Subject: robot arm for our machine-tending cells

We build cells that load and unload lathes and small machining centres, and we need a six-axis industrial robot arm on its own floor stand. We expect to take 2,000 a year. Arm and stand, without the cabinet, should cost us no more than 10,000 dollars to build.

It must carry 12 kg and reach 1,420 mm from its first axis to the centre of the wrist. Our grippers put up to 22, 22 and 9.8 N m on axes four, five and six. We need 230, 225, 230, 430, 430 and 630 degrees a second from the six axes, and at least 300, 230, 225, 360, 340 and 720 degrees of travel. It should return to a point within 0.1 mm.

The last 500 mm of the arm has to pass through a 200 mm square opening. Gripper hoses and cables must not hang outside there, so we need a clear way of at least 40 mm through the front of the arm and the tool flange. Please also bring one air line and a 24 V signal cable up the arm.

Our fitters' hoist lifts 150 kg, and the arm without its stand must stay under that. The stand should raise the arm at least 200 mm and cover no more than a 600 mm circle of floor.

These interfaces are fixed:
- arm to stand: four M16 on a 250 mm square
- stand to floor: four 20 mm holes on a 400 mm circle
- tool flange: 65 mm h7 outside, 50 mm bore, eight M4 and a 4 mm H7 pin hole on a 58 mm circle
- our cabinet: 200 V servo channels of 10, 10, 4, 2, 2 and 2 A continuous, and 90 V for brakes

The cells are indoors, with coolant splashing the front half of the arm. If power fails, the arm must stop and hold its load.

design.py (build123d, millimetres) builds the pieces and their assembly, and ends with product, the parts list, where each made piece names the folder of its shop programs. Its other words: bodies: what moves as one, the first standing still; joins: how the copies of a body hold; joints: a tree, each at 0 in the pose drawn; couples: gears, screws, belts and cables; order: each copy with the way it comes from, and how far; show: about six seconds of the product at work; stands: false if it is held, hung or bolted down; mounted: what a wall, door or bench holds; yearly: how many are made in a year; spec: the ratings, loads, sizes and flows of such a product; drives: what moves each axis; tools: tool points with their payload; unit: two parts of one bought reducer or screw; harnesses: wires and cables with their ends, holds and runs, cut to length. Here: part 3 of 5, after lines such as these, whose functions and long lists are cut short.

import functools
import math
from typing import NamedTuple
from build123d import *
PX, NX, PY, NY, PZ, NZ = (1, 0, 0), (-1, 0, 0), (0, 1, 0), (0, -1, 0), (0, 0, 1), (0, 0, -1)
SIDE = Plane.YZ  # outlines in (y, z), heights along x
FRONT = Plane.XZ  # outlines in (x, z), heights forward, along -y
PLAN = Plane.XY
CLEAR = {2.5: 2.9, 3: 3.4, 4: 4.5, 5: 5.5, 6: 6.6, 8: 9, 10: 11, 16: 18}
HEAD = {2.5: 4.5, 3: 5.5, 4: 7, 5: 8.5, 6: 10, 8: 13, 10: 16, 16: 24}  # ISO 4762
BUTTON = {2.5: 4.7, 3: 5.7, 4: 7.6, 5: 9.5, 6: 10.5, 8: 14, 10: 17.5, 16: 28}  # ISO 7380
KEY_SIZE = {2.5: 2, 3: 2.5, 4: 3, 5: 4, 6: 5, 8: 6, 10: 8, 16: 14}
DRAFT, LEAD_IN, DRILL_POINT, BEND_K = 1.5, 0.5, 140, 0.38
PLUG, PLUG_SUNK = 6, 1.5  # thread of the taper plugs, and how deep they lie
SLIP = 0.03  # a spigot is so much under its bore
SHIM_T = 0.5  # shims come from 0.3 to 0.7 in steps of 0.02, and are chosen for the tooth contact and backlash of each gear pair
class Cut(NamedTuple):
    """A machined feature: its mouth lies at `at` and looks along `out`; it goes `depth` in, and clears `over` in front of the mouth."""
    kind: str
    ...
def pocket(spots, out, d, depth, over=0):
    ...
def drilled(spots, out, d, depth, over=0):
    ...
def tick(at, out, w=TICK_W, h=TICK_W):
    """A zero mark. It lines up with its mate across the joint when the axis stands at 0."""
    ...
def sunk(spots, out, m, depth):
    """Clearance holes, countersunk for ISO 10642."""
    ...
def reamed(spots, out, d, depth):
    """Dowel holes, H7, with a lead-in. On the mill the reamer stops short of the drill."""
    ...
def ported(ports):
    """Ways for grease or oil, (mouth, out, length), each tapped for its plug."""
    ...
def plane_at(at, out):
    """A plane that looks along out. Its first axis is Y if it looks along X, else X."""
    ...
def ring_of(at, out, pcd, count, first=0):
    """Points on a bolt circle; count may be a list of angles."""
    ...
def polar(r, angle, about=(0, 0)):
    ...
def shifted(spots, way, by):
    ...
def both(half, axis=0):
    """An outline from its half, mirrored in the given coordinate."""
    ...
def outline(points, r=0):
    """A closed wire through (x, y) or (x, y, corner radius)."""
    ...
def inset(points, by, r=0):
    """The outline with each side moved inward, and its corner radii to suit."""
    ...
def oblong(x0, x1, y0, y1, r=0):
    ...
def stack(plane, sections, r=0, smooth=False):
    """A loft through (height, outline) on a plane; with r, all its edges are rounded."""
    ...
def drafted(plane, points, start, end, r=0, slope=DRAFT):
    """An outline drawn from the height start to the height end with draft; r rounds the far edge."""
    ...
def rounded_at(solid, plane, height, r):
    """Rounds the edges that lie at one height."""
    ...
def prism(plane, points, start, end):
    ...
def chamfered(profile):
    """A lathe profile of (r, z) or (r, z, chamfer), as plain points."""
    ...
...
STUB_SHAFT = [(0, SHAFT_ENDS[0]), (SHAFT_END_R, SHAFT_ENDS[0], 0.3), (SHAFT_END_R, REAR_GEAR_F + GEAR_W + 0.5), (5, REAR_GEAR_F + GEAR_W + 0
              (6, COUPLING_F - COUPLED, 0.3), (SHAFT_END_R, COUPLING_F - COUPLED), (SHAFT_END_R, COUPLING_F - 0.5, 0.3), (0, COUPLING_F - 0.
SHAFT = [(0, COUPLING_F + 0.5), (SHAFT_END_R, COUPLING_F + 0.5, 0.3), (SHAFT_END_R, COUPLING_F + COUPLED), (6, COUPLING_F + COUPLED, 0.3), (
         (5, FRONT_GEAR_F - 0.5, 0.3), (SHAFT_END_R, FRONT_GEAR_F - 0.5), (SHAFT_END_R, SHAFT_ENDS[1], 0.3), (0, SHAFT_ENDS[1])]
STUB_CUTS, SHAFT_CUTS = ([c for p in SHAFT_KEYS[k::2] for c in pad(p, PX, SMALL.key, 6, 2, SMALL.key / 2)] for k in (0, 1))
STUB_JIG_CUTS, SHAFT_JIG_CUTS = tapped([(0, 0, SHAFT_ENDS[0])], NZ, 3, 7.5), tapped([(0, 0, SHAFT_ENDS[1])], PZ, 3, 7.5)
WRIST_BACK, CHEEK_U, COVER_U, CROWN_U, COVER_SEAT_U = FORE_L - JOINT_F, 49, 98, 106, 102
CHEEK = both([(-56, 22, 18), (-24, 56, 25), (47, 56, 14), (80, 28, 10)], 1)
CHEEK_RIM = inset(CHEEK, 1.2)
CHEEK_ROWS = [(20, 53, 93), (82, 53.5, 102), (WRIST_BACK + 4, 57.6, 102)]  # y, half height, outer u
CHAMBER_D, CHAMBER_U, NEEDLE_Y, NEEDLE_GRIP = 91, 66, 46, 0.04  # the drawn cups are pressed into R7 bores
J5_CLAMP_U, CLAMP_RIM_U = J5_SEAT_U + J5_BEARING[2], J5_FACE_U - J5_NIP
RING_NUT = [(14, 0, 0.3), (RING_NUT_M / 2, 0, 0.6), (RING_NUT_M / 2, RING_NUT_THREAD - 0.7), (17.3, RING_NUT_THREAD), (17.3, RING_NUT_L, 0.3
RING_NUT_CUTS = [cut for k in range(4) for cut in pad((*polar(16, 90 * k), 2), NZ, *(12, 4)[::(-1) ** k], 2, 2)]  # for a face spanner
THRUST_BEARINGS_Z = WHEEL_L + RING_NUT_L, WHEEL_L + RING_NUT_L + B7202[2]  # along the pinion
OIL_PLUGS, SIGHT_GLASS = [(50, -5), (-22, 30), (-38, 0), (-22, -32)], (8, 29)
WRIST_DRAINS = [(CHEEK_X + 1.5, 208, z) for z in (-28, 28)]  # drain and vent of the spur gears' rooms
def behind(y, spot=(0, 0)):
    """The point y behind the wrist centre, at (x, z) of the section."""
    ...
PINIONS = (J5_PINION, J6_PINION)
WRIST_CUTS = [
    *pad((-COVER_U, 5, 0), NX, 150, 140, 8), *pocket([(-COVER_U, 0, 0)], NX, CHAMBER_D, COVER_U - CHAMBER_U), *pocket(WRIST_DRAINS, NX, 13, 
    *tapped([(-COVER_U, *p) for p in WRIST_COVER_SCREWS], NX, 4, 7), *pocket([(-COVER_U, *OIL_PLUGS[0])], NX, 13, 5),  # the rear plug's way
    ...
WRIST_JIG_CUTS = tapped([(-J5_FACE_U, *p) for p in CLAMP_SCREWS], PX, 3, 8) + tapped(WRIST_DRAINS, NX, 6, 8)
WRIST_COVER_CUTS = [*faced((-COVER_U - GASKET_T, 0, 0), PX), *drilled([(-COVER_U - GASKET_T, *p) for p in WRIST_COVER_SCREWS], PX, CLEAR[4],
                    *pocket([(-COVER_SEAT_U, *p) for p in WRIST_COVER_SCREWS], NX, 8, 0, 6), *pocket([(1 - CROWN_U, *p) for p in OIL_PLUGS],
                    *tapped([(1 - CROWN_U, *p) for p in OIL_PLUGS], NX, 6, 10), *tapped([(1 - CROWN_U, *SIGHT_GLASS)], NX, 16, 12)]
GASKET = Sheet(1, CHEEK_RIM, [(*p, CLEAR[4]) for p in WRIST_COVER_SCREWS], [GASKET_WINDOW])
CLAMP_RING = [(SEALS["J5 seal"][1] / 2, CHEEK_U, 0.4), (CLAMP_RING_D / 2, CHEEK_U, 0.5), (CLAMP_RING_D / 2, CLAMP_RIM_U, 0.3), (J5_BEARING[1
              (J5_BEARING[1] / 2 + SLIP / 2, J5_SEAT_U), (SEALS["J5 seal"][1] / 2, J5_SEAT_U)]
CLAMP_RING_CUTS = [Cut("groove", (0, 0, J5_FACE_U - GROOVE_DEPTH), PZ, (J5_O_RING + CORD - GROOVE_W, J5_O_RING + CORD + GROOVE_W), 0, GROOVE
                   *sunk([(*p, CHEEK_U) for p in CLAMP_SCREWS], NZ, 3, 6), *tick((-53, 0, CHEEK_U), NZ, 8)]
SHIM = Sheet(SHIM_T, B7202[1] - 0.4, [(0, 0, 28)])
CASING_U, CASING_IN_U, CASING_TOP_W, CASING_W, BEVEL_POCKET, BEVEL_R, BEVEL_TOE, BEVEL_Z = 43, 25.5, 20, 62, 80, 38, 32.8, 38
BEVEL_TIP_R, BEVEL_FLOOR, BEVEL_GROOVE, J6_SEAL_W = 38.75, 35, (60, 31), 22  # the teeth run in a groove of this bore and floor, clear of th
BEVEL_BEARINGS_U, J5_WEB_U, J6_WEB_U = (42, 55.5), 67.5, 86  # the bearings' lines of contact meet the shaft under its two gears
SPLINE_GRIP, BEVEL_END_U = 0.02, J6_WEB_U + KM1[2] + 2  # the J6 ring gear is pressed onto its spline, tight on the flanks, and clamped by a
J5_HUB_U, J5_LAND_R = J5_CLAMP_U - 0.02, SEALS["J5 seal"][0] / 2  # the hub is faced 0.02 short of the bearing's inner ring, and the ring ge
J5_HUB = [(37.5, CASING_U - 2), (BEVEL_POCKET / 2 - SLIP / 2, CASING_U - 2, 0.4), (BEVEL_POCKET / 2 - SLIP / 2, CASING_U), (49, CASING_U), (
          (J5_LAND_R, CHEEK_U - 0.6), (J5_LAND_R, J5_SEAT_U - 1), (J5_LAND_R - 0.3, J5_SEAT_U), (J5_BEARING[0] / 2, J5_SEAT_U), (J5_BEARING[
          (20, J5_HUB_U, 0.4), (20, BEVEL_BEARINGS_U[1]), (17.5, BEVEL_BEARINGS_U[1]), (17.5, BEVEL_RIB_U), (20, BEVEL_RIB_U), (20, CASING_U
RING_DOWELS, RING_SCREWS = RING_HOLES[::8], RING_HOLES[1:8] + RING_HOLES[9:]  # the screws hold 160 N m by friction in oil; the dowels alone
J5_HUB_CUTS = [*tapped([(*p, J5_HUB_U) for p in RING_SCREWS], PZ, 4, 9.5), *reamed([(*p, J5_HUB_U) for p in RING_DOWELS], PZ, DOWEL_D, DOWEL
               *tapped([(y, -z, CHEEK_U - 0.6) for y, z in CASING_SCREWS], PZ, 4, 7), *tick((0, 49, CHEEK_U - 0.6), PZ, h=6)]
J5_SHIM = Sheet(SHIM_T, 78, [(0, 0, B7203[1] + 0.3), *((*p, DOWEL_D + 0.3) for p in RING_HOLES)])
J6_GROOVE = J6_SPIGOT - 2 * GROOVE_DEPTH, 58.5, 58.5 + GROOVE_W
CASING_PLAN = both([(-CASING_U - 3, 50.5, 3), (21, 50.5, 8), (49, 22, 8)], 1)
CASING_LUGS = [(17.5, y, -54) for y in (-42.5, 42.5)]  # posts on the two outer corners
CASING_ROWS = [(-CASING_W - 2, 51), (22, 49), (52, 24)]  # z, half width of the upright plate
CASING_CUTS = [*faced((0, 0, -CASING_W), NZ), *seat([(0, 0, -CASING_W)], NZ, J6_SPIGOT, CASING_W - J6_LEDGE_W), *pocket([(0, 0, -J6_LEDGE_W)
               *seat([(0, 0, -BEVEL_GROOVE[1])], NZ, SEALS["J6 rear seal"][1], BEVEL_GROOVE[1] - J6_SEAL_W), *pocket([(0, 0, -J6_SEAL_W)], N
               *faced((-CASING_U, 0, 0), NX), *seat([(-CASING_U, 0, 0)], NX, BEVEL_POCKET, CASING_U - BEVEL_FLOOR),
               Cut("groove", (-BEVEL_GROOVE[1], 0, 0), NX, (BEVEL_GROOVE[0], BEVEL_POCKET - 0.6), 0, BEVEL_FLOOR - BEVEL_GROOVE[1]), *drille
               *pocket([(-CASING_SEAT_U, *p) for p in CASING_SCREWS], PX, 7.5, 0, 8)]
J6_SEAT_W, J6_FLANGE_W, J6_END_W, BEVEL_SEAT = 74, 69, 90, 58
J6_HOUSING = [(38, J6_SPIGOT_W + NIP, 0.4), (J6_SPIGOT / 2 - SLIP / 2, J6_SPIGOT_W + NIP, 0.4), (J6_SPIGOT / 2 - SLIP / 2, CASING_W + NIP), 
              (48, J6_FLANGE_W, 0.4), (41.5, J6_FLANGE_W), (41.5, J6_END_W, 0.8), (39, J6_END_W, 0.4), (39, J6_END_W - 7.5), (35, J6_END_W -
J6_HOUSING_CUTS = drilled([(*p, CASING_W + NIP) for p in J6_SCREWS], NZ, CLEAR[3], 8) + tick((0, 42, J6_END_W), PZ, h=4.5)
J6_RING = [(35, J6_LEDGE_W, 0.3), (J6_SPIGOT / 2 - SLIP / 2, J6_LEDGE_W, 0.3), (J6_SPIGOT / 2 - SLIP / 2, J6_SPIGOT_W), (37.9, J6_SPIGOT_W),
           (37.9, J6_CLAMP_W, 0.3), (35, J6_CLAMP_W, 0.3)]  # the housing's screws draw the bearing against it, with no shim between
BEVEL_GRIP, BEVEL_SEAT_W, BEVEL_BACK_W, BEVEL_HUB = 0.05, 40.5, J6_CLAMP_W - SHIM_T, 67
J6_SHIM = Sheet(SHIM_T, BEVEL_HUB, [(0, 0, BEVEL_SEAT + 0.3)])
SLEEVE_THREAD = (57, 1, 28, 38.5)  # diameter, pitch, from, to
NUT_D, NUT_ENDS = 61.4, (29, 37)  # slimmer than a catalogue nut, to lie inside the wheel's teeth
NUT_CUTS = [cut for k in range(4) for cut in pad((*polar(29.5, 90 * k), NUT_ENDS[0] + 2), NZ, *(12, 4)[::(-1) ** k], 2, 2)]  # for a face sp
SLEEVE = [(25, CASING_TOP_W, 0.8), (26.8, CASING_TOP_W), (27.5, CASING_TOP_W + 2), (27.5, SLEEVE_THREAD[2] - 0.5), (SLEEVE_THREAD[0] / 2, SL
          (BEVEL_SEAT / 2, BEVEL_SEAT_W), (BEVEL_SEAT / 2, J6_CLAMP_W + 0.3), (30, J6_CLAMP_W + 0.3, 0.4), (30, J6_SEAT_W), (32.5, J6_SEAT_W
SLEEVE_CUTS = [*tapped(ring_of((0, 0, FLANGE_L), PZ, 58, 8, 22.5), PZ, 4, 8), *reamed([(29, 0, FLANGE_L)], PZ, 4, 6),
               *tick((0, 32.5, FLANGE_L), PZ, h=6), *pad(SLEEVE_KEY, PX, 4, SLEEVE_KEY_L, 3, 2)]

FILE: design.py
@functools.cache
def back_cover_form():
    return rounded_at(stack(FRONT, [(ELBOW_BACK + 1.5, BACK_EDGE), (BACK_SCREW_F - 2, inset(BACK_EDGE, 0.5)), (BACK_F, BACK_CROWN)]), FRONT, BACK_F, 4)


@functools.cache
def back_cover_rooms():
    with BuildPart() as rooms:
        add(stack(FRONT, [(ELBOW_BACK + 3, inset(BACK_EDGE, 5)), (BACK_SCREW_F - 1, inset(BACK_EDGE, 5.5)), (BACK_F + 4, inset(BACK_CROWN, 2))]))
        add([boss(ahead(BACK_F, p), NY, 18, 50) for p in BACK_SCREWS] + [boss(ahead(BACK_F), NY, PIPE_D + 9, 12), boss(ahead(BACK_F, SOCKET_AT), NY, 36, 8)], mode=Mode.SUBTRACT)
        add([boss(ahead(20, p), PY, d - 3, 20 - BACK_F) for p, d in (((0, 0), PIPE_D), (SOCKET_AT, SOCKET_THREAD))])
    return rooms.part


def make_back_cover():
    with BuildPart() as cover:
        add(back_cover_form())
        add(back_cover_rooms(), mode=Mode.SUBTRACT)
        machine(BACK_COVER_CUTS + BACK_COVER_JIG_CUTS)
    return cover.part


@functools.cache
def pinion_housing_form():
    return drafted(PLAN, J4_CASE_EDGE, -1.5, J4_CASE_H + 1.5) + boss((CENTRES, 0, J4_CASE_H), PZ, J4_SPIGOT + 6, J4_CASE_TOP - J4_CASE_H + 1.5)


@functools.cache
def pinion_housing_rooms():
    return boss((CENTRES, 0, -3), PZ, 28.5, J4_CASE_TOP + 4.5) + drafted(PLAN, oblong(-9, CENTRES, -7, 7, 6), -3, 18, 2)


def make_pinion_housing():
    with BuildPart() as housing:
        add(pinion_housing_form())
        add(pinion_housing_rooms(), mode=Mode.SUBTRACT)
        machine(J4_CASE_CUTS + ported(J4_DRAIN))
    return housing.part


@functools.cache
def forearm_skin():
    return stack(FRONT, [(f, both(half, 1)) for f, half in FORE_ROWS])

@functools.cache
def forearm_form():
    with BuildPart() as form:
        add(forearm_skin())
        add(prism(PLAN, [(0, -170.1), (60, -171.5), (60, -JOINT_F - 1.5), (0, -JOINT_F - 3), (-110, -JOINT_F - 1), (-110, 1 - J5_MOTOR_F), (COVER_X - 2, 2 - J5_MOTOR_F), (COVER_X - 2, -171.5)], -70, 70), mode=Mode.INTERSECT)
        add(boss(ahead(180), PY, 111, 184 - ROOT_F) & prism(PLAN, both([(0, 2.5 - ROOT_F), (60, 1 - ROOT_F), (60, -200)]), -70, 70))
    return form.part


@functools.cache
def forearm_rooms():
    with BuildPart() as rooms:
        add(stack(FRONT, [(f, both([(x, 0.42 * x, 12), (x - 30, FORE_INSIDE, 12), (-125, FORE_INSIDE, 1)], 1)) for f, x in FORE_ROOM]))
        add([prism(FRONT, [(LEDGE_X - 2, s * 60), (LEDGE_X - 2, s * 36, 2), (-20, s * 36, 2), (-8, s * 60)], -y - 36, -y + 15) for y, z in J6_CASE_SCREWS for s in [math.copysign(1, z)]], mode=Mode.SUBTRACT)
        add(boss(ahead(ROOT_F - 20), NY, HUB_BORE + 1, 50, slope=0))
        add([boss(ahead(JOINT_F + 20, p), PY, d - 5, 34, slope=0) for p, d in (((0, 0), BUSH_D), (J5_MOTOR, SMALL.pilot))])
    return rooms.part


def make_forearm():
    with BuildPart() as forearm:
        add(forearm_form())
        add(forearm_rooms(), mode=Mode.SUBTRACT)
        machine(FOREARM_CUTS)
    return forearm.part


@functools.cache
def motor_cover_form():
    return forearm_skin() & prism(PLAN, [(COVER_FACE_X + 1.5, -COVER_F[0] - 0.2), (-110, -COVER_F[0] - 1.5), (-110, -COVER_F[1] - 0.6), (COVER_FACE_X + 1.5, -COVER_F[1] - 1.9)], -70, 70)


@functools.cache
def motor_cover_rooms():
    room = lambda x, z: both([(COVER_X + 4, FORE_INSIDE + 0.3, 0), (x + 18, FORE_INSIDE - 0.3, 4), (x, z, 9)], 1)
    return stack(FRONT, [(174, room(-84, 28)), (181, room(-92, 30)), (205, room(CHEEK_X + 3.5, 30.5)), (JOINT_F, room(CHEEK_X + 3.5, 30.5))]) & prism(
        PLAN, [(-50, -174.5), (-110, -176), (-110, -FORE_L), (-50, -FORE_L)], -70, 70)


def make_motor_cover():
    with BuildPart() as cover:
        add(motor_cover_form())
        add(motor_cover_rooms(), mode=Mode.SUBTRACT)
        machine(MOTOR_COVER_CUTS)
    return cover.part


@functools.cache
def gear_case_form():
    with BuildPart() as form:
        add(drafted(FRONT, J6_CASE_EDGE, J6_CASE_F - 1.5, J6_CASE_TOP, slope=1))
        add([drafted(FRONT, oblong(EAR_X - 2.3, LEDGE_X + 1.3, z - 4.5, z + 4.5, 1.5), J6_CASE_TOP, -y + 6, slope=1) for y, z in (J6_CASE_SCREWS[0], J6_CASE_DOWELS[0])])
    return form.part


@functools.cache
def gear_case_rooms():
    return boss(ahead(J6_CASE_F - 3, J6_MOTOR), NY, 25, GEAR_POCKET + 1.5, 2)


def make_gear_case():
    with BuildPart() as case:
        add(gear_case_form())
        add(gear_case_rooms(), mode=Mode.SUBTRACT)
        machine(J6_CASE_CUTS + ported(J6_CASE_PORTS))
    return case.part


WRIST_PARTING = -CHEEK_U - 3


@functools.cache
def wrist_form():
    neck = lambda half, u: both([(2 - CHEEK_U, half - 3, 2), (WRIST_PARTING, half, 0), (25 - u, half - 0.7, 12), (-u, half - 25, 12)], 1)
    flange = both([(WRIST_PARTING, 57.4, 0), (-8, 56, 14), (33, 15, 22)], 1)
    with BuildPart() as form:
        add(stack(FRONT, [(-y, neck(half, u)) for y, half, u in CHEEK_ROWS]))
        add(stack(SIDE, [(1.5 - CHEEK_U, inset(CHEEK, 2.5)), (WRIST_PARTING, CHEEK), (-COVER_U - 2, CHEEK_RIM)]))
        add(prism(FRONT, flange, -WRIST_BACK - 4, -180) & prism(PLAN, [(-60, 230), (40, 230), (40, WRIST_BACK - WRIST_FLANGE_T - 1.5), (-40, WRIST_BACK - WRIST_FLANGE_T - 3.5, 3), (-41, 194, 8), (-60, 170)], -70, 70))
        add(prism(PLAN, [(-110, -70), (40, -70), (40, WRIST_BACK + 1.2), (WRIST_PARTING, WRIST_BACK + 2.8), (-110, WRIST_BACK + 1.5)], -70, 70), mode=Mode.INTERSECT)
    return form.part


@functools.cache
def wrist_rooms():
    with BuildPart() as rooms:
        add(turned([(0, 30), (39, 30), (39.5, CHAMBER_U + 2), (CHAMBER_D / 2 - 2.5, CHAMBER_U + 2, 2), (CHAMBER_D / 2 - 2, 115), (0, 115)], ORIGIN, NX))
        add([turned([(0, 25), (6.5, 25), (6.5, 79), (14, 79, 3), (14, WRIST_BACK + 25), (0, WRIST_BACK + 25)], behind(0, p), PY) for p in PINIONS])
    return rooms.part


def make_wrist_housing():
    with BuildPart() as housing:
        add(wrist_form())
        add(wrist_rooms(), mode=Mode.SUBTRACT)
        machine(WRIST_CUTS + WRIST_JIG_CUTS)
    return housing.part


@functools.cache
def wrist_cover_form():
    crown = both([(-47, 18, 18), (-20, 45, 25), (43, 45, 14), (73, 22, 10)], 1)
    return stack(SIDE, [(0.5 - COVER_U, CHEEK_RIM), (-COVER_SEAT_U - 0.5, inset(CHEEK_RIM, 0.3)), (-CROWN_U, crown)])


def make_wrist_cover():
    with BuildPart() as cover:
        add(wrist_cover_form())
        machine(WRIST_COVER_CUTS)
    return cover.part


@functools.cache
def casing_form():
    slope, low = math.tan(math.radians(DRAFT)), CASING_ROWS[0][0]
    with BuildPart() as form:
        add(prism(SIDE, both([(half, z, 16 * (z > low)) for z, half in CASING_ROWS]), -60, 0))
        add(prism(FRONT, [(-CASING_U - 4.5, low), (-CASING_IN_U, low), (-CASING_IN_U - 120 * slope, low + 120), (-CASING_U - 4.5 + 120 * slope, low + 120)], -60, 60), mode=Mode.INTERSECT)
        add(stack(PLAN, [(low, CASING_PLAN), (-52, inset(CASING_PLAN, 0.3)), (-46, inset(CASING_PLAN, 3)), (-32, inset(CASING_PLAN, 3.4)), (-26, inset(CASING_PLAN, 7))]))
        add(boss((0, 0, -28), PZ, 76, 28 - CASING_TOP_W, 2, 15))
        add([boss(at, PZ, 14.5, 27, 2) for at in CASING_LUGS])
    return form.part


@functools.cache
def casing_rooms():
    return turned([(0, CASING_TOP_W), (25.5, CASING_TOP_W), (26, 34), (36.5, 34, 2), (37.5, CASING_W + 4), (0, CASING_W + 4)], ORIGIN, NZ)


def make_wrist_casing():
    with BuildPart() as casing:
        add(casing_form())
        add(casing_rooms(), mode=Mode.SUBTRACT)
        machine(CASING_CUTS)
    return casing.part


# ---------------------------------------------------------------- turned, sawn and sheet pieces

def make_turned(profile, cuts=()):
    with BuildPart() as piece:
        with BuildSketch(Plane.XZ):
            with BuildLine():
                Polyline(chamfered(profile), close=True)
            make_face()
        revolve(axis=Axis.Z)
        machine(cuts)
    return piece.part


def make_sheet(sheet, cuts=()):
    with BuildPart() as piece:
        fold(sheet)
        machine(cuts)
    return piece.part


def keyway(bore, key):
    return oblong(0, bore / 2 + KEY_RISE[key], -key / 2, key / 2)


def make_toothed(profile, module, teeth, key=0, cuts=()):
    with BuildPart() as gear:
        extrude(gear_outline(module, teeth), amount=max(p[1] for p in profile), dir=PZ)
        add(turned([(p[0] + 0.02 * (p[0] > module * teeth / 2), *p[1:]) for p in profile]), mode=Mode.INTERSECT)
        if key:
            extrude(Face(outline(keyway(2 * profile[0][0], key))), amount=50, dir=PZ, mode=Mode.SUBTRACT)
        machine(cuts)
    return gear.part


def make_column():
    with BuildPart() as column:
        with BuildSketch():
            RectangleRounded(COLUMN_W, COLUMN_W, COLUMN_R)
            RectangleRounded(COLUMN_W - 2 * COLUMN_WALL, COLUMN_W - 2 * COLUMN_WALL, COLUMN_R - COLUMN_WALL, mode=Mode.SUBTRACT)
        extrude(amount=COLUMN_H)
    return column.part


def pipe_nose():
    return [(PIPE_D / 2, PIPE_END_F - PIPE_NOSE[1]), (PIPE_D / 2 - PIPE_NOSE[0], PIPE_END_F)]


def make_guide_pipe():
    with BuildPart() as pipe:
        with BuildSketch(PLAN.offset(BACK_F)):
            Circle(PIPE_D / 2)
            Circle(PIPE_STOCK / 2 - PIPE_WALL, mode=Mode.SUBTRACT)
        extrude(amount=PIPE_END_F - BACK_F)
        add(turned([*pipe_nose(), (PIPE_D, PIPE_END_F)]), mode=Mode.SUBTRACT)
    return pipe.part


def make_floor_plate():
    return make_sheet(FLOOR_PLATE, FLOOR_PLATE_CUTS)


def make_top_plate():
    return make_sheet(TOP_PLATE, TOP_PLATE_CUTS)


def make_connector_plate():
    return make_sheet(CONNECTOR_PLATE, CONNECTOR_PLATE_CUTS)


def make_cable_tube():
    return make_turned(CABLE_TUBE, CABLE_TUBE_CUTS)


def make_stop_block():
    return make_sheet(STOP_BLOCK, STOP_BLOCK_CUTS)


def make_j1_pinion():
    return make_toothed(J1_PINION, J1_MODULE, J1_PINION_Z, LARGE.key)


def make_j1_wheel():
    return make_toothed(J1_WHEEL, J1_MODULE, J1_WHEEL_Z, cuts=J1_WHEEL_CUTS)


def make_mark_plate():
    return make_sheet(MARK_PLATE)


def make_turret_bracket():
    return make_sheet(TURRET_BRACKET)


def make_j2_cap():
    return make_sheet(J2_CAP)


def make_j3_cap():
    return make_sheet(J3_CAP)


def make_cable_guard():
    return make_sheet(GUARD)


def make_elbow_bracket():
    return make_sheet(ELBOW_BRACKET)


def make_base_bracket():
    return make_sheet(BASE_BRACKET)


def make_elbow_lid():
    return make_sheet(LID, LID_CUTS)


def make_j4_hub():
    return make_turned(J4_HUB, J4_HUB_CUTS)


def make_j4_retainer():
    return make_turned(RETAINER, RETAINER_CUTS)


def make_j4_motor_plate():
    return make_sheet(J4_PLATE, J4_PLATE_CUTS)


def make_j6_motor_plate():
    return make_sheet(J6_PLATE, J6_PLATE_CUTS)


def make_pinion():
    return make_toothed(PINION, MODULE, PINION_Z, SMALL.key)


def make_gear():
    return make_toothed(GEAR, MODULE, GEAR_Z, SMALL.key)


def make_wheel():
    return make_toothed(WHEEL, MODULE, WHEEL_Z, WHEEL_KEY)


def make_long_shaft():
    return make_turned(SHAFT, SHAFT_CUTS + SHAFT_JIG_CUTS)


def make_stub_shaft():
    return make_turned(STUB_SHAFT, STUB_CUTS + STUB_JIG_CUTS)


def make_spacer():
    return make_turned(SPACER)


def make_j4_spacer():
    return make_turned(J4_SPACER)


def make_pipe_bush():
    return make_turned(BUSH)


def make_shim():
    return make_sheet(SHIM)


def make_j4_shim():
    return make_sheet(J4_SHIM)


def make_j5_shim():
    return make_sheet(J5_SHIM)


def make_j6_shim():
    return make_sheet(J6_SHIM)


def make_ring_nut():
    return make_turned(RING_NUT, RING_NUT_CUTS)


def make_cover_gasket():
    return make_sheet(COVER_GASKET)


def make_cover_seal():
    return make_sheet(COVER_SEAL)


def make_j5_hub():
    return make_turned(J5_HUB, J5_HUB_CUTS)


def make_j5_clamp_ring():
    return make_turned(CLAMP_RING, CLAMP_RING_CUTS)


def make_gasket():
    return make_sheet(GASKET)


def turned_groove(d, z0, z1):
    return [Cut("groove", (0, 0, z0), PZ, (d, d + 4), 0, z1 - z0)]


def make_j6_housing():
    return make_turned(J6_HOUSING, turned_groove(*J6_GROOVE) + J6_HOUSING_CUTS)


def make_j6_clamp_ring():
    return make_turned(J6_RING)


def make_output_sleeve():
    return make_turned(SLEEVE, SLEEVE_CUTS)


def make_locknut():
    return make_turned(tube(SLEEVE_THREAD[0], NUT_D, *NUT_ENDS), NUT_CUTS)


# ---------------------------------------------------------------- bought parts

@functools.cache
def make_screw(standard, m, length):
    """A socket screw; the face that bears is at z = 0, or the top of a countersunk head."""
    tip = min(0.12 * m, 0.6)
    head = {"ISO4762": [(m / 2, 0), (HEAD[m] / 2, 0), (HEAD[m] / 2, m, 0.08 * m)],
            "ISO7380": [(m / 2, 0), (BUTTON[m] / 2, 0), (BUTTON[m] / 2, 0.08 * m), (0.45 * BUTTON[m], 0.22 * m), (0.21 * BUTTON[m] + 0.1 * m, 0.55 * m)],
            "ISO10642": [(m / 2, -0.62 * m), (1.12 * m, 0)]}[standard]
    top, deep, flats = head[-1][1], (0.55 if standard == "ISO4762" else 0.35) * m, KEY_SIZE[m] * (1 if standard == "ISO4762" else 0.8)
    with BuildPart() as screw:
        add(turned([(0, -length), (m / 2, -length, tip), *head, (0, top)]))
        with BuildSketch(PLAN.offset(top)):
            RegularPolygon(flats / 2, 6, major_radius=False)
        extrude(amount=-deep, mode=Mode.SUBTRACT)
    return screw.part

@functools.cache
def make_ring(size, inner):
    """One ring of a bearing."""
    bore, d, w = size
    r = (bore + (0.32 if bore < 50 else 0.5) * (d - bore)) / 2 + (0 if inner else 0.1)
    race = [(r, 0), (r, 0.25 * w), (r - 0.12 * w, w / 2), (r, 0.75 * w), (r, w)]
    return make_turned([(bore / 2, 0), *race, (bore / 2, w)] if inner else [(d / 2, 0, 0.3), *race, (d / 2, w, 0.3)])


def make_plug():
    with BuildPart() as plug:
        add(turned(tube(0, PLUG, -PLUG, 0, 0.4)))
        with BuildSketch():
            RegularPolygon(1.5, 6, major_radius=False)
        extrude(amount=-3, mode=Mode.SUBTRACT)
    return plug.part


def make_washer(m):
    bore, d, t = WASHER[m]
    return make_turned(tube(bore, d, 0, t))


def make_seal(name):
    """A lip seal, open toward the oil at +Z, its lip drawn a little into the shaft."""
    shaft, d, w = SEALS[name]
    r, t = shaft / 2, min((d - shaft) / 8, 1)
    return make_turned([(r + 0.6 * t, 0), (d / 2, 0), (d / 2, w), (d / 2 - t, w), (d / 2 - t, 1.2), (r + 1.8 * t, 1.2), (r + 1.2 * t, w - t), (r + 0.5 * t, w - t), (r - 0.15, w - 2 * t)])


@functools.cache
def make_o_ring(bore):
    with BuildPart() as ring:
        Torus((bore + CORD) / 2, CORD / 2)
    return ring.part


def groove(bore, z, way):
    """An O-ring's groove in the face at z."""
    return turned(tube(bore + CORD - GROOVE_W, bore + CORD + GROOVE_W, z - way, z + way * GROOVE_DEPTH))


def rods(spots, d, z0, z1):
    return [turned(tube(0, d, z0, z1), (*p[:2], 0)) for p in spots]


def key_on(shaft, key, z0, z1):
    """The key that comes in a bought shaft."""
    return prism(PLAN, oblong(0, shaft / 2 + KEY_RISE[key] - 0.15, 0.01 - key / 2, key / 2 - 0.01), z0, z1)


def motor_section(m):
    half = m.frame / 2
    return both([(0.37 * half, -half), (half, -0.37 * half), (half, 0.37 * half), (0.37 * half, half)])


def make_stator(m):
    with BuildPart() as stator:
        with BuildSketch():
            Rectangle(m.frame, m.frame)
            Circle(m.corner / 2, mode=Mode.INTERSECT)
            with PolarLocations(m.pcd / 2, 4, 45):
                Circle(CLEAR[m.screw] / 2, mode=Mode.SUBTRACT)
        extrude(amount=-m.flange)
        add([prism(PLAN, motor_section(m), -m.stator, -m.flange), turned(tube(0, m.pilot - SLIP, -1, m.pilot_l, 0.16 * m.pilot_l))])
        add([*rods([ORIGIN], 1.25 * m.shaft + 0.1, -m.stator, m.pilot_l), *rods([ORIGIN], 0.55 * m.frame + 1, -m.stator, -m.flange - 2), groove(m.pilot + 3, 0, -1)], mode=Mode.SUBTRACT)
    return stator.part


def make_brake(m):
    """A spring-applied brake, round its disc on the rotor."""
    with BuildPart() as brake:
        add(prism(PLAN, motor_section(m), -m.brake, -m.stator))
        add([*rods([ORIGIN], 1.25 * m.shaft + 0.1, -m.brake, -m.stator), *rods([ORIGIN], 0.7 * m.frame + 2, -m.stator - 12.1, -m.stator - 7.9)], mode=Mode.SUBTRACT)
    return brake.part


def make_encoder(m):
    """The cap, with the block of both sockets; they look toward the flange, and a driver passes beside them to its screws."""
    (left, high, power), (right, _, signal) = m.sockets
    with BuildPart() as encoder:
        add(turned([(0, -m.length), (m.cap / 2, -m.length, 4), (m.cap / 2, -m.brake), (0, -m.brake)]))
        add([prism(PLAN, edge, -m.brake - 14, -m.brake) for edge in (oblong(left + 1, right - 4, 0, high), oblong(left - power / 2, right + signal / 2, high - power / 2, high + power / 2, power / 2 - 1))])
        add(rods([ORIGIN], 0.6 * m.cap, -m.brake - 12, -m.brake), mode=Mode.SUBTRACT)
    return encoder.part


def make_rotor(m):
    """Shaft, magnets, brake disc and code disc."""
    with BuildPart() as rotor:
        add([*rods([ORIGIN], 1.25 * m.shaft, -m.brake - 6, m.shoulder), turned(tube(0, m.shaft - 0.02, 0, m.tip, 0.3)), key_on(m.shaft, m.key, m.shoulder + 1.5, m.tip - 1.5)])
        add([*rods([ORIGIN], 0.55 * m.frame, 2 - m.stator, -m.flange - 4), *rods([ORIGIN], 0.7 * m.frame, -m.stator - 12, -m.stator - 8), *rods([ORIGIN], 0.5 * m.cap, -m.brake - 7, -m.brake - 5)])
        add(rods([ORIGIN], m.end_screw, m.tip - 3 * m.end_screw, m.tip), mode=Mode.SUBTRACT)
    return rotor.part


def case_screws(unit):
    return ring_of((0, 0, UNDER_HEAD), PZ, unit.case_pcd, CASE_SCREWS, 180 / CASE_SCREWS)


def main_bearings(r, z0, z1):
    """The line between a reducer's case and its carrier, over the pair of angular bearings."""
    return [(r, z0), (r + 4, z0 + 4), (r + 4, z1 - 4), (r, z1)]


def make_reducer_case(unit):
    r = unit.spigot / 2 - 5
    with BuildPart() as case:
        add(turned([(r + 0.1, -unit.spigot_l), *main_bearings(r + 0.1, 2, unit.case - 2), (r + 0.1, unit.case), (unit.d / 2, unit.case, 1), (unit.d / 2, 0, 1),
                    (unit.spigot / 2 - SLIP / 2, 0), (unit.spigot / 2 - SLIP / 2, -unit.spigot_l, 0.8)]))
        add([*rods(case_screws(unit), CLEAR[unit.case_screw], 0, UNDER_HEAD), *rods(case_screws(unit), HEAD[unit.case_screw] + 0.8, UNDER_HEAD, unit.case), groove(unit.spigot + 6, 0, 1)], mode=Mode.SUBTRACT)
        machine(tick((-unit.d / 2, 0, unit.case - 11), NX, h=26))
    return case.part


def make_reducer_carrier(unit, m):
    r, out = unit.spigot / 2 - 5, unit.spigot / 2 - SLIP / 2
    with BuildPart() as carrier:
        add(turned([(0, 1 - unit.spigot_l), (r, 1 - unit.spigot_l), *main_bearings(r, 2, unit.case - 2), (r, unit.case + 0.2), (out, unit.case + 0.2), (out, unit.output, 0.8), (0, unit.output)]))
        add([*rods([ORIGIN], m.shaft + 13.2, -unit.spigot_l, unit.output - 3), *rods(ring_of(ORIGIN, PZ, unit.out_pcd, unit.out_angles), 10, unit.output - 18, unit.output),
             *rods([polar(unit.out_pcd / 2, unit.dowel_angle)], PIN_D, unit.output - PIN_L / 2, unit.output), *rods([polar(OUTLET_R, unit.outlet_angle)], 6, -unit.spigot_l, unit.output),
             groove(unit.spigot - 10, unit.output, -1)], mode=Mode.SUBTRACT)
    return carrier.part


def input_tip(unit):
    return unit.wall + unit.output - 11


def make_input_gear(unit, m):
    with BuildPart() as gear:
        add(turned([(m.shaft / 2, m.shoulder), (m.shaft / 2 + 6.5, m.shoulder, 0.5), (m.shaft / 2 + 6.5, m.tip + 6, 3), (9, m.tip + 6), (9, input_tip(unit), 1),
                    (CLEAR[m.end_screw] / 2, input_tip(unit)), (CLEAR[m.end_screw] / 2, m.tip + 0.5), (m.shaft / 2, m.tip + 0.5)]))
        add(prism(PLAN, keyway(m.shaft, m.key), m.shoulder, m.tip), mode=Mode.SUBTRACT)
    return gear.part


J1_CARRIER_TOP, J1_HEAD_SEAT, J1_SLEEVE_Z = 286, 274, 262


def make_j1_case():
    with BuildPart() as case:
        add(turned([(80.1, BASE_H + 1.5), *main_bearings(80.1, BASE_H + 8, TURRET_Z - 6), (80.1, TURRET_Z + 7), (J1_SPIGOT / 2 - SLIP / 2, TURRET_Z + 7, 0.8), (J1_SPIGOT / 2 - SLIP / 2, TURRET_Z),
                    (J1_CASE_D / 2, TURRET_Z, 1), (J1_CASE_D / 2, BASE_H + 1.5, 1)]))
        add([*rods(J1_CASE_BOLTS, 10, TURRET_Z - 22, TURRET_Z), groove(J1_SPIGOT + 6, TURRET_Z, -1)], mode=Mode.SUBTRACT)
    return case.part


def make_j1_carrier():
    with BuildPart() as carrier:
        add(turned([(41, J1_CARRIER_Z), (J1_SPIGOT / 2 - SLIP / 2, J1_CARRIER_Z, 0.8), (J1_SPIGOT / 2 - SLIP / 2, BASE_H + 1.3), (80, BASE_H + 1.3), *main_bearings(80, BASE_H + 8, TURRET_Z - 6),
                    (80, J1_CARRIER_TOP), (37.1, J1_CARRIER_TOP), *main_bearings(37.1, J1_SLEEVE_Z + 4, J1_CARRIER_TOP - 4)[::-1], (37.1, J1_SLEEVE_Z - 0.1), (33, J1_SLEEVE_Z - 0.1), (33, J1_CARRIER_Z + 6), (41, J1_CARRIER_Z + 6)]))
        add([*rods(J1_CARRIER_BOLTS, CLEAR[10], J1_CARRIER_Z, J1_HEAD_SEAT), *rods(J1_CARRIER_BOLTS, 17.5, J1_HEAD_SEAT, J1_CARRIER_TOP), groove(J1_SPIGOT - 16, J1_CARRIER_Z, 1),
             *rods([J1_OUTLET], 6, J1_CARRIER_Z, J1_CARRIER_TOP)], mode=Mode.SUBTRACT)
    return carrier.part


def make_j1_centre_gear():
    top, seat_r = J1_WHEEL_AT + J1_WHEEL_W, J1_WHEEL_BORE / 2 - SLIP / 2
    with BuildPart() as gear:
        add(turned([(30, J1_SLEEVE_Z), (37, J1_SLEEVE_Z), *main_bearings(37, J1_SLEEVE_Z + 4, J1_CARRIER_TOP - 4), (37, J1_CARRIER_TOP + 1), (79.5, J1_CARRIER_TOP + 1), (79.5, J1_CARRIER_TOP + 3),
                    (50, J1_CARRIER_TOP + 3), (50, J1_WHEEL_AT), (seat_r, J1_WHEEL_AT), (seat_r, top, 0.5), (30, top)]))
        add([*rods(J1_WHEEL_SCREWS, 4, J1_CARRIER_TOP + 1, J1_WHEEL_AT), *(Rot(0, 0, -J1_CENTRE_SPIN) * way_in for way_in in rods(J1_CARRIER_BOLTS, 20, J1_CARRIER_TOP, J1_WHEEL_AT))], mode=Mode.SUBTRACT)
    return gear.part


def half_thread(gears, r):
    """Half the thickness of a hypoid pinion's thread at radius r."""
    return gears.lead / 4 - (r - gears.tip + gears.addendum) * math.tan(math.radians(FLANK))


def hypoid_pinion(gears, shank, centre, facing):
    """z = 0 is the back of its spur wheel, and shank the profile from its bearings on. The ring's axis crosses at z = centre, and the ring lies in the direction facing."""
    root, hand = gears.tip - 2 * gears.addendum - TIP_CLEARANCE, math.copysign(1, gears.offset)
    end, start = (centre - round(math.sqrt(r ** 2 - gears.offset ** 2)) + past for r, past in ((gears.r0, 0), (gears.r1, -4)))
    halves = math.ceil(2 * (end - start) / gears.lead)
    start = end - halves * gears.lead / 2
    flanks = [[polar(r, side * 360 * half_thread(gears, r) / gears.lead) for k in range(7) for r in [root + (gears.tip - root) * k / 6]] for side in (-1, 1)]
    section = Face(Wire([*(Edge.make_spline([Vector(p) for p in flank]) for flank in flanks),
                         *(Edge.make_three_point_arc(flanks[0][k], (x, 0), flanks[1][k]) for k, x in ((0, -root), (-1, gears.tip)))]))
    half_turn = Solid.extrude_linear_with_rotation(section, ORIGIN, (0, 0, gears.lead / 2), 180 * hand)
    with BuildPart() as pinion:
        add(turned([(0, 0.5), (WHEEL_BORE / 2 - 0.01, 0.5, 0.4), (WHEEL_BORE / 2 - 0.01, WHEEL_L), (B7202[0] / 2, WHEEL_L), *shank, (gears.tip + 0.1, start - 1), (gears.tip + 0.1, start), (0, start)]))
        add(key_on(WHEEL_BORE, WHEEL_KEY, 2, WHEEL_L - 1))
        add(rods([ORIGIN], 5, 0, 12), mode=Mode.SUBTRACT)
        add([Pos(0, 0, z) * Rot(0, 0, facing + hand * 360 * (z - centre) / gears.lead) * half_turn for k in range(halves) for z in [start + k * gears.lead / 2]])
    return pinion.part


def make_wrist_pinion(j, gears):
    centre, shoulder = FORE_L - WHEEL_F, THRUST_BEARINGS_Z[1] + B7202[2]
    journal, r = centre - NEEDLE_Y - NEEDLES[2] - 1, NEEDLES[0] / 2 - SLIP / 2
    shank = [(B7202[0] / 2, shoulder), (10, shoulder), (10, journal - 2), (r, journal), (r, centre - NEEDLE_Y + 1), (gears.tip + 0.1, centre - NEEDLE_Y + 2)]
    return hypoid_pinion(gears, shank, centre, -HYPOID_SPIN[j])


def make_j4_pinion():
    shoulder = J4_BEARINGS_Z[1] + B7202[2]
    return hypoid_pinion(J4_SET, [(B7202[0] / 2, shoulder), (10, shoulder), (10, shoulder + 12)], ELBOW_UP - J4_PINION_AT[2], -90 - HYPOID_SPIN["J4"])


def splines(d, z0, z1, grip=0):
    """The six ribs of ISO 14, 6 x 13 x 16."""
    rib = prism(PLAN, oblong(0, 10, -1.75 - grip / 2, 1.75 + grip / 2), z0, z1) & turned(tube(0, d, z0, z1))
    return [Rot(0, 0, 60 * k) * rib for k in range(6)]


def ring_gap(gears):
    """The room that the pinion's thread sweeps out of its ring. The pinion lies along X in the plane z = 0, and the ring under it."""
    travel, tip = math.copysign(gears.lead * gears.teeth / (2 * math.pi), gears.offset), gears.tip + TIP_CLEARANCE

    def flank(r, depth, side):
        width, angles = math.sqrt((tip + 1) ** 2 - depth ** 2), []
        for aside in (width * k / 40 for k in range(-40, 41) if abs(gears.offset + width * k / 40) < r):
            at = math.asin((gears.offset + aside) / r)
            thick = half_thread(gears, math.hypot(aside, depth)) + HYPOID_PLAY
            angles.append(side * (at - math.atan2(aside, depth) / gears.teeth + r * math.cos(at) / travel) + thick / abs(travel))
        return Vector(*polar(r, side * math.degrees(max(angles))), -depth)

    def level(depth):
        a, b = ([flank(gears.r0 - 0.2 + (gears.r1 - gears.r0 + 0.4) * k / 8, depth, side) for k in range(9)] for side in (-1, 1))
        return Wire([Edge.make_spline(a, parameters=list(range(9))), Edge.make_line(a[-1], b[-1]), Edge.make_spline(b[::-1], parameters=list(range(9))), Edge.make_line(b[0], a[0])])
    top = gears.tip - 2 * gears.addendum - 0.1
    return Solid.make_loft([level(depth) for k in range(5) for depth in [top + (tip - top) * k / 4]])


def ring_gear(gears, plane, back, cuts=(), slots=()):
    """plane: where the pinion lies, as for ring_gap. back: the profile from the teeth's outer edge round to their inner one."""
    face = plane.from_local_coords((0, 0, 2 * gears.addendum - gears.tip)).Z
    with BuildPart() as ring:
        add(turned([(gears.r0, face), (gears.r1, face), *back]))
        if slots:
            add(slots, mode=Mode.SUBTRACT)
        machine(cuts)
        with PolarLocations(0, gears.teeth):
            add(plane * ring_gap(gears), mode=Mode.SUBTRACT)
    return ring.part


def make_j4_ring():
    """Its nose clamps the bearing's inner ring; its web stays clear of the hub."""
    nose, web, bore = J4_SEAT_F - SHIM_T, HUB_F - 0.5, J4_BEARING[0] / 2 + SLIP / 2
    return ring_gear(J4_SET, Plane((0, 0, -J4_PINION_AT[1]), NY, NZ), [(J4_SET.r1, RING_F + 2), (53.5, HUB_F + 2), (53.5, nose), (bore, nose, 0.4), (bore, web), (40.3, web), (40.3, RING_F), (J4_SET.r0, RING_F)],
                     drilled([(*p, RING_F) for p in ROOT_SCREWS], NZ, CLEAR[5], 9))


def make_j5_ring():
    foot, bore = J5_CLAMP_U + SHIM_T, B7203[1] / 2 + SLIP / 2
    return ring_gear(J5_SET, PLAN.offset(-J5_PINION[0]), [(J5_SET.r1, CHAMBER_U + 0.5), (40.5, CHAMBER_U + 0.5), (J5_SHIM.edge / 2, foot), (bore, foot, 0.4), (bore, J5_WEB_U), (J5_SET.r0, J5_WEB_U)],
                     sunk([(*p, J5_WEB_U) for p in RING_SCREWS], PZ, 4, 4.5) + reamed([(*p, foot) for p in RING_DOWELS], NZ, DOWEL_D + 0.01, 5))


def make_j6_ring():
    foot = BEVEL_BEARINGS_U[1] + B7203[2] + SHIM_T
    return ring_gear(J6_SET, PLAN.offset(-J6_PINION[0]), [(J6_SET.r1, foot), (6.5, foot, 0.4), (6.5, J6_WEB_U), (12, J6_WEB_U), (14, 72), (J6_SET.r0, 72)], slots=splines(16.2, foot, J6_WEB_U))


def bevel(profile):
    """Adds a mitre gear whose cone's apex is the origin. profile runs from its back round to its toe."""
    module, cone, angle = 2 * BEVEL_R / BEVEL_Z, BEVEL_R * math.sqrt(2), math.radians(FLANK)
    involute = lambda a: math.tan(a) - a
    half_gap = lambda h: (cone + h) * ((math.pi * module / 4 + MITRE_PLAY) / cone - involute(angle) + involute(math.acos(cone * math.cos(angle) / (cone + h))))

    def section(share):
        a, b = ([Vector(side * half_gap(h), -h) * share for h in (-1.2 * module, 0, 1.1 * module)] for side in (-1, 1))
        return Plane(ORIGIN, PY, (1, 0, 1)).offset(share * cone) * Wire([Edge.make_three_point_arc(*a), Edge.make_line(a[2], b[2]), Edge.make_three_point_arc(*b[::-1]), Edge.make_line(b[0], a[0])])
    slope, toe = (cone - module) / (cone + module), BEVEL_TOE * (1 + module / cone)
    add(turned([(toe, toe * slope), (BEVEL_TIP_R, BEVEL_TIP_R * slope), (BEVEL_TIP_R, 2 * BEVEL_R - BEVEL_TIP_R), (BEVEL_R - 3, BEVEL_R + 3), *profile]))
    with PolarLocations(0, BEVEL_Z):
        add(Solid.make_loft([section(BEVEL_TOE / BEVEL_R - 0.01), section(1.01)], True), mode=Mode.SUBTRACT)


def make_bevel_shaft():
    first, step, last, core = BEVEL_BEARINGS_U[0] - SHIM_T, BEVEL_BEARINGS_U[1] + B7203[2], J6_WEB_U - 1.5, 6.5 + SPLINE_GRIP / 2
    with BuildPart() as shaft:
        bevel([(12, BEVEL_R + 3), (12, first), (8.5, first), (8.5, step, 0.3), (core, step), (core, last), (KM1[0] / 2, last), (KM1[0] / 2, BEVEL_END_U, 0.6), (0, BEVEL_END_U), (0, 36), (2 * BEVEL_TOE - 36, 36)])
        add(splines(15.8, step, last, SPLINE_GRIP))
    return shaft.part


def make_bevel_wheel():
    bore, recess = (BEVEL_SEAT - BEVEL_GRIP) / 2, NUT_D / 2 + 0.2
    with BuildPart() as wheel:
        bevel([(BEVEL_HUB / 2, 43), (BEVEL_HUB / 2, BEVEL_BACK_W), (bore, BEVEL_BACK_W, 0.4), (bore, NUT_ENDS[1]), (recess, NUT_ENDS[1]), (recess, 2 * BEVEL_TOE - recess)])
        add(prism(PLAN, keyway(BEVEL_SEAT, 4), NUT_ENDS[1], BEVEL_BACK_W), mode=Mode.SUBTRACT)
    return wheel.part


def make_slotted_nut(size):
    """DIN 981."""
    bore, d, w = size
    with BuildPart() as nut:
        add(turned([(bore / 2, 0), (d / 2, 0, 0.4), (d / 2, w - 1.2), (d / 2 - 2, w), (bore / 2, w)]))
        with PolarLocations(0, 4):
            add(prism(PLAN, oblong(d / 2 - 1.9, d, -2, 2), 0, w), mode=Mode.SUBTRACT)
    return nut.part


def make_coupling_half(side):
    """The cap, at +X, has the keyway and takes the screws' heads; the body is tapped."""
    ends = COUPLING_F - COUPLING_L / 2, COUPLING_F + COUPLING_L / 2
    with BuildPart() as half:
        add(turned(tube(2 * SHAFT_END_R, COUPLING_D, *ends, 0.3)))
        split(bisect_by=SIDE.offset(side * COUPLING_SLIT / 2), keep=Keep.TOP if side > 0 else Keep.BOTTOM)
        if side > 0:
            add(prism(PLAN, keyway(SMALL.shaft, SMALL.key), *ends), mode=Mode.SUBTRACT)
        machine(pocket(COUPLING_SCREWS, PX, HEAD[2.5] + 0.3, 0, 10) + drilled(COUPLING_SCREWS, PX, CLEAR[2.5] if side > 0 else 2.5, 14))
    return half.part


def make_key(width, height, length):
    """DIN 6885 A, lying on the floor of its seat."""
    with BuildPart() as key:
        with BuildSketch():
            SlotOverall(length - 0.02, width - 0.02, rotation=90)
        extrude(amount=height)
    return key.part


def make_eye():
    """JIS B 1168 M10, for 150 kg."""
    with BuildPart() as eye:
        add(turned([(0, -18), (5, -18, 0.6), (5, 0), (10, 0), (10, 4), (7, 7), (0, 7)]))
        with Locations(FRONT.shift_origin((0, 0, 21))):
            Torus(16.5, 4)
    return eye.part


def make_connector():
    """A bulkhead housing of size 10B with its crimp insert; z = 0 lies on the plate."""
    with BuildPart() as connector:
        add([prism(PLAN, oblong(-21.5, 21.5, -46.5, 46.5, 4), 0, 4), prism(PLAN, oblong(-21.5, 21.5, -36.5, 36.5, 4), 4, 29), prism(PLAN, oblong(-17, 17, -32, 32, 3), -8, 0)])
        add(rods([(x - CONNECTOR_AT[0], y - CONNECTOR_AT[1]) for x, y in CONNECTOR_SCREWS], CLEAR[4], 0, 4), mode=Mode.SUBTRACT)
        add(prism(PLAN, oblong(-18, 18, -33, 33, 2), 12, 29), mode=Mode.SUBTRACT)
        add(prism(PLAN, oblong(-15, 15, -26, 26, 1), 12, 25))
        add([boss((21 * side, y, 17), (side, 0, 0), 8, 7, 1) for side in (-1, 1) for y in (-18, 18)])  # pegs for the hood's levers
    return connector.part


def make_battery_box():
    with BuildPart() as box:
        add([prism(PLAN, oblong(-40, 40, -33, 33, 5), 0, 3), prism(PLAN, oblong(-29, 29, -29, 29, 4), -50, 0)])
        add([*rods(CELLS, 26.6, -47, 3), *rods([(x - BATTERY_AT[0], 0) for x, _ in BATTERY_SCREWS], CLEAR[4], 0, 3), *rods([ORIGIN], 4, -9, 3)], mode=Mode.SUBTRACT)
    return box.part


def make_battery_lid():
    with BuildPart() as lid:
        add(drafted(PLAN, oblong(-30, 30, -31, 31, 5), 3, 9, 2))
        add(rods([ORIGIN], CLEAR[4], 3, 9), mode=Mode.SUBTRACT)
    return lid.part


def make_bulkhead(d):
    """A panel socket or air fitting with an M12 x 1 neck; its flange stands on z = 0."""
    return make_turned([(d / 2, -12), (6, -12), (6, 0), (8.5, 0), (8.5, 4), (6, 4), (6, 16, 0.6), (d / 2, 16)])


def make_fuse_holder():
    return make_turned([(0, -32), (5, -32), (5, -12), (6, -12), (6, 0), (7.5, 0), (7.5, 3), (6, 3), (6, 12, 1), (0, 12)])


def make_sight_glass():
    return make_turned([(0, -6), (8, -6), (8, 0), (11.5, 0), (11.5, 4, 1), (6, 4), (6, 2.5), (0, 2.5)])


def make_buffer(d, m, stud):
    return make_turned([(0, -stud), (m / 2, -stud, 0.6), (m / 2, 0), (d / 2, 0), (d / 2, BUFFER_H, 2), (0, BUFFER_H)])


def make_wrist_socket():
    d, length = SOCKET_NOSE
    with BuildPart() as socket:
        add(turned([(0, SOCKET_BACK), (10, SOCKET_BACK, 1), (10, -8), (SOCKET_THREAD / 2, -8, 0.6), (SOCKET_THREAD / 2, 0), (d / 2, 0), (d / 2, length, 0.6), (0, length)]))
        with BuildSketch():
            RegularPolygon(14.5, 6, major_radius=False)
        extrude(amount=5)
    return socket.part


def make_wrist_plug():
    (d, length), (reach, _, high) = SOCKET_NOSE, PLUG_OUTLET
    with BuildPart() as plug:
        add(turned([(0, length), (d / 2, length), (d / 2, PLUG_FROM), (14.5, PLUG_FROM, 0.6), (14.5, length + 6, 0.6), (12.5, length + 6), (12.5, high + 13, 2), (0, high + 13)]))
        add(turned(tube(0, 21, 0, reach, 2), (0, 0, high), PX))
    return plug.part


# ---------------------------------------------------------------- places

def on(frame, at=ORIGIN, out=PZ, spin=0):
    """The place of a piece whose +Z looks along out."""
    return frame * plane_at(at, out).location * Rot(0, 0, spin)


def up(place, z):
    return place * Pos(0, 0, z)


def point(frame, p=ORIGIN):
    return [round(v, 3) for v in (frame * Pos(p)).position]


def way(frame, v=PZ):
    return [round(c, 6) for c in ((frame * Pos(v)).position - frame.position).normalized()]


def meshing(spin, teeth, toward, mate):
    """How far the mate is turned, to mesh with a gear that is turned by spin and sees it in the direction toward."""
    return toward + 180 + 180 / mate - (spin - toward) * teeth / mate


ROLL, BEND_AXIS, FLANGE_AXIS = on(FORE, out=NY), on(WRIST, out=NX), on(WRIST, out=NZ)
J2_AXIS, J3_AXIS = on(FOOT, on_j2(J2_CASE_X), NX), on(ELBOW, (J3_CASE_X, 0, 0), NX)
PANEL = on(FOOT, (0, BASE_BACK + PLATE_T, 0), NY)
CONNECTOR, BATTERY, AIR_INLET, FUSE = (on(PANEL, (*p, 0), NZ, 180) for p in (CONNECTOR_AT, BATTERY_AT, AIR_AT, FUSE_AT))
J4_CASE = ELBOW * Pos(*J4_MOTOR_AT[:2], J4_CASE_Z)
GUARD_PLACE = ARM * Plane((GUARD_X, 0, 0), PZ, NX).location * GUARD.place(300).inverse()
LID_PLACE = ELBOW * LID_PLANE.location
WRIST_SOCKET = on(FORE, ahead(BACK_F, SOCKET_AT), PY, 146)
TOOL_SOCKET, AIR_OUTLET = (ELBOW * Pos(x, OUTLET_Y, LID_Z) for x in OUTLETS)
BASE_BRACKET_PLACE, ELBOW_BRACKET_PLACE = PANEL * BASE_BRACKET_PLANE.location, ELBOW * ELBOW_BRACKET_PLANE.location
TURRET_BRACKET_PLACES = [FOOT * plane.location for plane in (WAIST_BRACKET_PLANE, TURRET_BRACKET_PLANE)]
# Each motor: size, place, and how far its rotor is turned so that a tooth looks at its mate
MOTORS = {"J1": (LARGE, on(FOOT, J1_MOTOR_AT, NZ, 180), -J1_MOTOR_ANGLE), "J2": (LARGE, on(FOOT, on_j2(J2_MOTOR_X), NX, -90), 0), "J3": (MEDIUM, on(ELBOW, (J3_MOTOR_X, 0, 0), NX, 180), 0),
          "J4": (SEALED, on(ELBOW, J4_MOTOR_AT, PZ, 90), -90), "J5": (SMALL, on(FORE, ahead(J5_MOTOR_F, J5_MOTOR), NY, 180), J5_ANGLE), "J6": (SMALL, on(FORE, ahead(J6_MOTOR_F, J6_MOTOR), NY, 180), J6_ANGLE)}
STATOR = {j: place for j, (_, place, _) in MOTORS.items()}
ROTOR = {j: place * Rot(0, 0, spin) for j, (_, place, spin) in MOTORS.items()}
J1_CENTRE_SPIN = meshing(J1_MOTOR_ANGLE + 180, J1_PINION_Z, J1_MOTOR_ANGLE + 180, J1_WHEEL_Z)
J1_CENTRE = on(FOOT, spin=J1_CENTRE_SPIN)
SHAFT_SPIN = meshing(J6_ANGLE + 180, GEAR_Z, J6_ANGLE + 180, GEAR_Z) - 6 * 360 / GEAR_Z  # the coupling's screws look toward the cover
SHAFT_PLACE = on(FORE, ahead(0, LONG_SHAFT), NY, SHAFT_SPIN)
HYPOID_SPIN = {"J4": meshing(0, PINION_Z, 0, WHEEL_Z), "J5": meshing(J5_ANGLE + 180, PINION_Z, J5_ANGLE + 180, WHEEL_Z), "J6": meshing(SHAFT_SPIN, PINION_Z, SHAFT_ANGLE + 180, WHEEL_Z)}
HYPOID = {"J4": on(ELBOW, J4_PINION_AT, PZ, HYPOID_SPIN["J4"]), **{j: on(FORE, ahead(WHEEL_F, p), NY, HYPOID_SPIN[j]) for j, p in zip(("J5", "J6"), PINIONS)}}
BIG, WRIST_AXES = ("J1", "J2"), ("J4", "J5", "J6")
BEARINGS_Z = {"J4": J4_BEARINGS_Z, "J5": THRUST_BEARINGS_Z, "J6": THRUST_BEARINGS_Z}
PINION_BEARINGS = [up(HYPOID[j], z) for j in WRIST_AXES for z in BEARINGS_Z[j]]
SHAFT_BEARINGS = [up(SHAFT_PLACE, f) for f in (REAR_BEARING_F, FRONT_BEARING_F)]
GEAR_ENDS = [*(up(ROTOR[j], SMALL.shoulder + GEAR_W) for j in WRIST_AXES), on(SHAFT_PLACE, (0, 0, REAR_GEAR_F), NZ), up(SHAFT_PLACE, FRONT_GEAR_F + GEAR_W)]
WHEEL_ENDS = [on(HYPOID[j], out=NZ) for j in WRIST_AXES]
J1_PINION_END = up(ROTOR["J1"], LARGE.shoulder + J1_PINION_L)
SQUEEZED = GROOVE_DEPTH / 2

def each(frame, spots, out=PZ):
    return [on(frame, p, out) for p in spots]


def motor_screws(j):
    m = MOTORS[j][0]
    return each(STATOR[j], ring_of((0, 0, -m.flange), PZ, m.pcd, 4, 45), NZ)


PORTS = [("base", FOOT, BASE_PORTS), ("turret", FOOT, TURRET_PORTS), ("lower arm", ARM, ARM_PORTS), ("elbow", ELBOW, ELBOW_PORTS), ("elbow", J4_CASE, J4_DRAIN), ("forearm", FORE, J6_CASE_PORTS)]
PLUGS = [up(on(frame, mouth, out), -PLUG_SUNK) for _, frame, ports in PORTS for mouth, out, _ in ports]
DOWEL_PAIRS = [("Forearm", each(ROLL, [(*p, JOINT_F - DOWEL_L / 2) for p in DOWELS])), ("Forearm", each(FORE, [(LEDGE_X + DOWEL_L / 2, *p) for p in J6_CASE_DOWELS], NX)),
               ("Gear case", each(ROLL, [(*p, J6_CASE_F + DOWEL_IN) for p in J6_PLATE_DOWELS], NZ)), ("Pinion housing", each(J4_CASE, [(*p, DOWEL_IN) for p in J4_PLATE_DOWELS], NZ)),
               ("J5 hub", each(BEND_AXIS, [(*p, J5_HUB_U - DOWEL_IN) for p in RING_DOWELS]))]  # each with the piece that it is pressed into
DOWEL_PLACES = [place for _, pair in DOWEL_PAIRS for place in pair]
J3_BUFFERS = [on(ELBOW, *fixing) for fixing in J3_BUFFER_SEATS]
PIN_PLACES = [up(p, -PIN_L / 2) for p in each(FOOT, [(*p, 0) for p in FOOT_PINS]) + each(ARM, ARM_PINS, NX)]
FOOT_WASHERS, J2_WASHERS, J3_WASHERS = each(FOOT, [(*p, FOOT_SEAT) for p in FOOT_BOLTS]), each(ARM, J2_BOLTS, NX), each(ARM, J3_BOLTS, NX)
EARTH_WASHERS, EARTH_WASHER_T = [on(PANEL, (*PANEL_EARTH_AT, 0), NZ), *each(PANEL, [(*p, PLATE_T) for p in (PE_AT, SCREEN_AT)])], 0.5
SEALING_RINGS = each(WRIST, [(1 - CROWN_U, *p) for p in OIL_PLUGS] + WRIST_DRAINS, NX)
HOOD_WASHERS = [on(FOOT, *fixing) for fixing in HOOD_SCREWS]
BOX_WASHERS = each(ELBOW, BOX_FRONT_SCREWS, BOX_FRONT_OUT) + each(ELBOW, BOX_BACK_SCREWS, BOX_BACK_OUT)
CAP, BUTTON_HEAD, SUNK = "ISO4762", "ISO7380", "ISO10642"
SCREWS = {  # standard, thread, length, places
    "Foot bolt": (CAP, 16, 35, [up(p, WASHER[16][2]) for p in FOOT_WASHERS]),
    "Tube screw": (CAP, 4, 12, each(FOOT, TUBE_SCREWS)),
    "J1 carrier bolt": (CAP, 10, 70, each(FOOT, shifted(J1_CARRIER_BOLTS, PZ, J1_HEAD_SEAT - J1_CARRIER_Z))),
    "Stop screw": (CAP, 10, 40, each(FOOT, [(x, STOP_AT[1], STOP_AT[2] + STOP_FOOT) for x in STOP_SCREWS])),
    "Panel screw": (CAP, 4, 14, each(PANEL, [(*p, 0) for p in PLATE_SCREWS], NZ)),
    "Connector screw": (CAP, 4, 8, each(PANEL, [*((*p, -4) for p in CONNECTOR_SCREWS), *((*p, -3) for p in BATTERY_SCREWS)], NZ)),
    "Battery screw": (BUTTON_HEAD, 4, 16, [up(BATTERY, 9)]),
    "Earth screw": (CAP, 6, 8, each(FOOT, [EARTH_AT])),
    "Panel earth screw": (CAP, 4, 6, [up(p, EARTH_WASHER_T) for p in EARTH_WASHERS]),
    "J1 wheel screw": (SUNK, 4, 20, each(up(J1_CENTRE, J1_WHEEL_AT), J1_WHEEL_SCREWS)),
    "J1 case bolt": (CAP, 10, 50, each(FOOT, shifted(J1_CASE_BOLTS, PZ, J1_BOLT_SEAT - TURRET_Z))),
    "J1 stop bolt": (CAP, 16, 25, each(FOOT, [J1_STOP_AT], NZ)),
    "J1 pinion screw": (BUTTON_HEAD, 6, 16, [up(J1_PINION_END, J1_WASHER_T)]),
    "J1 motor screw": (CAP, 8, 25, motor_screws("J1")),
    "J2 motor screw": (CAP, 8, 25, motor_screws("J2")),
    "J2 input screw": (CAP, 6, 45, [up(ROTOR["J2"], input_tip(J2_UNIT))]),
    "J2 case screw": (CAP, 6, 25, each(J2_AXIS, case_screws(J2_UNIT))),
    "Mark screw": (CAP, 4, 8, each(FOOT, [(MARK_X - MARK_PLATE.t, *p) for p in MARK_SCREWS], NX)),
    "Turret bracket screw": (CAP, 5, 10, [on(place, (*p, BRACKET_T)) for place in TURRET_BRACKET_PLACES for p in BRACKET_SCREWS]),
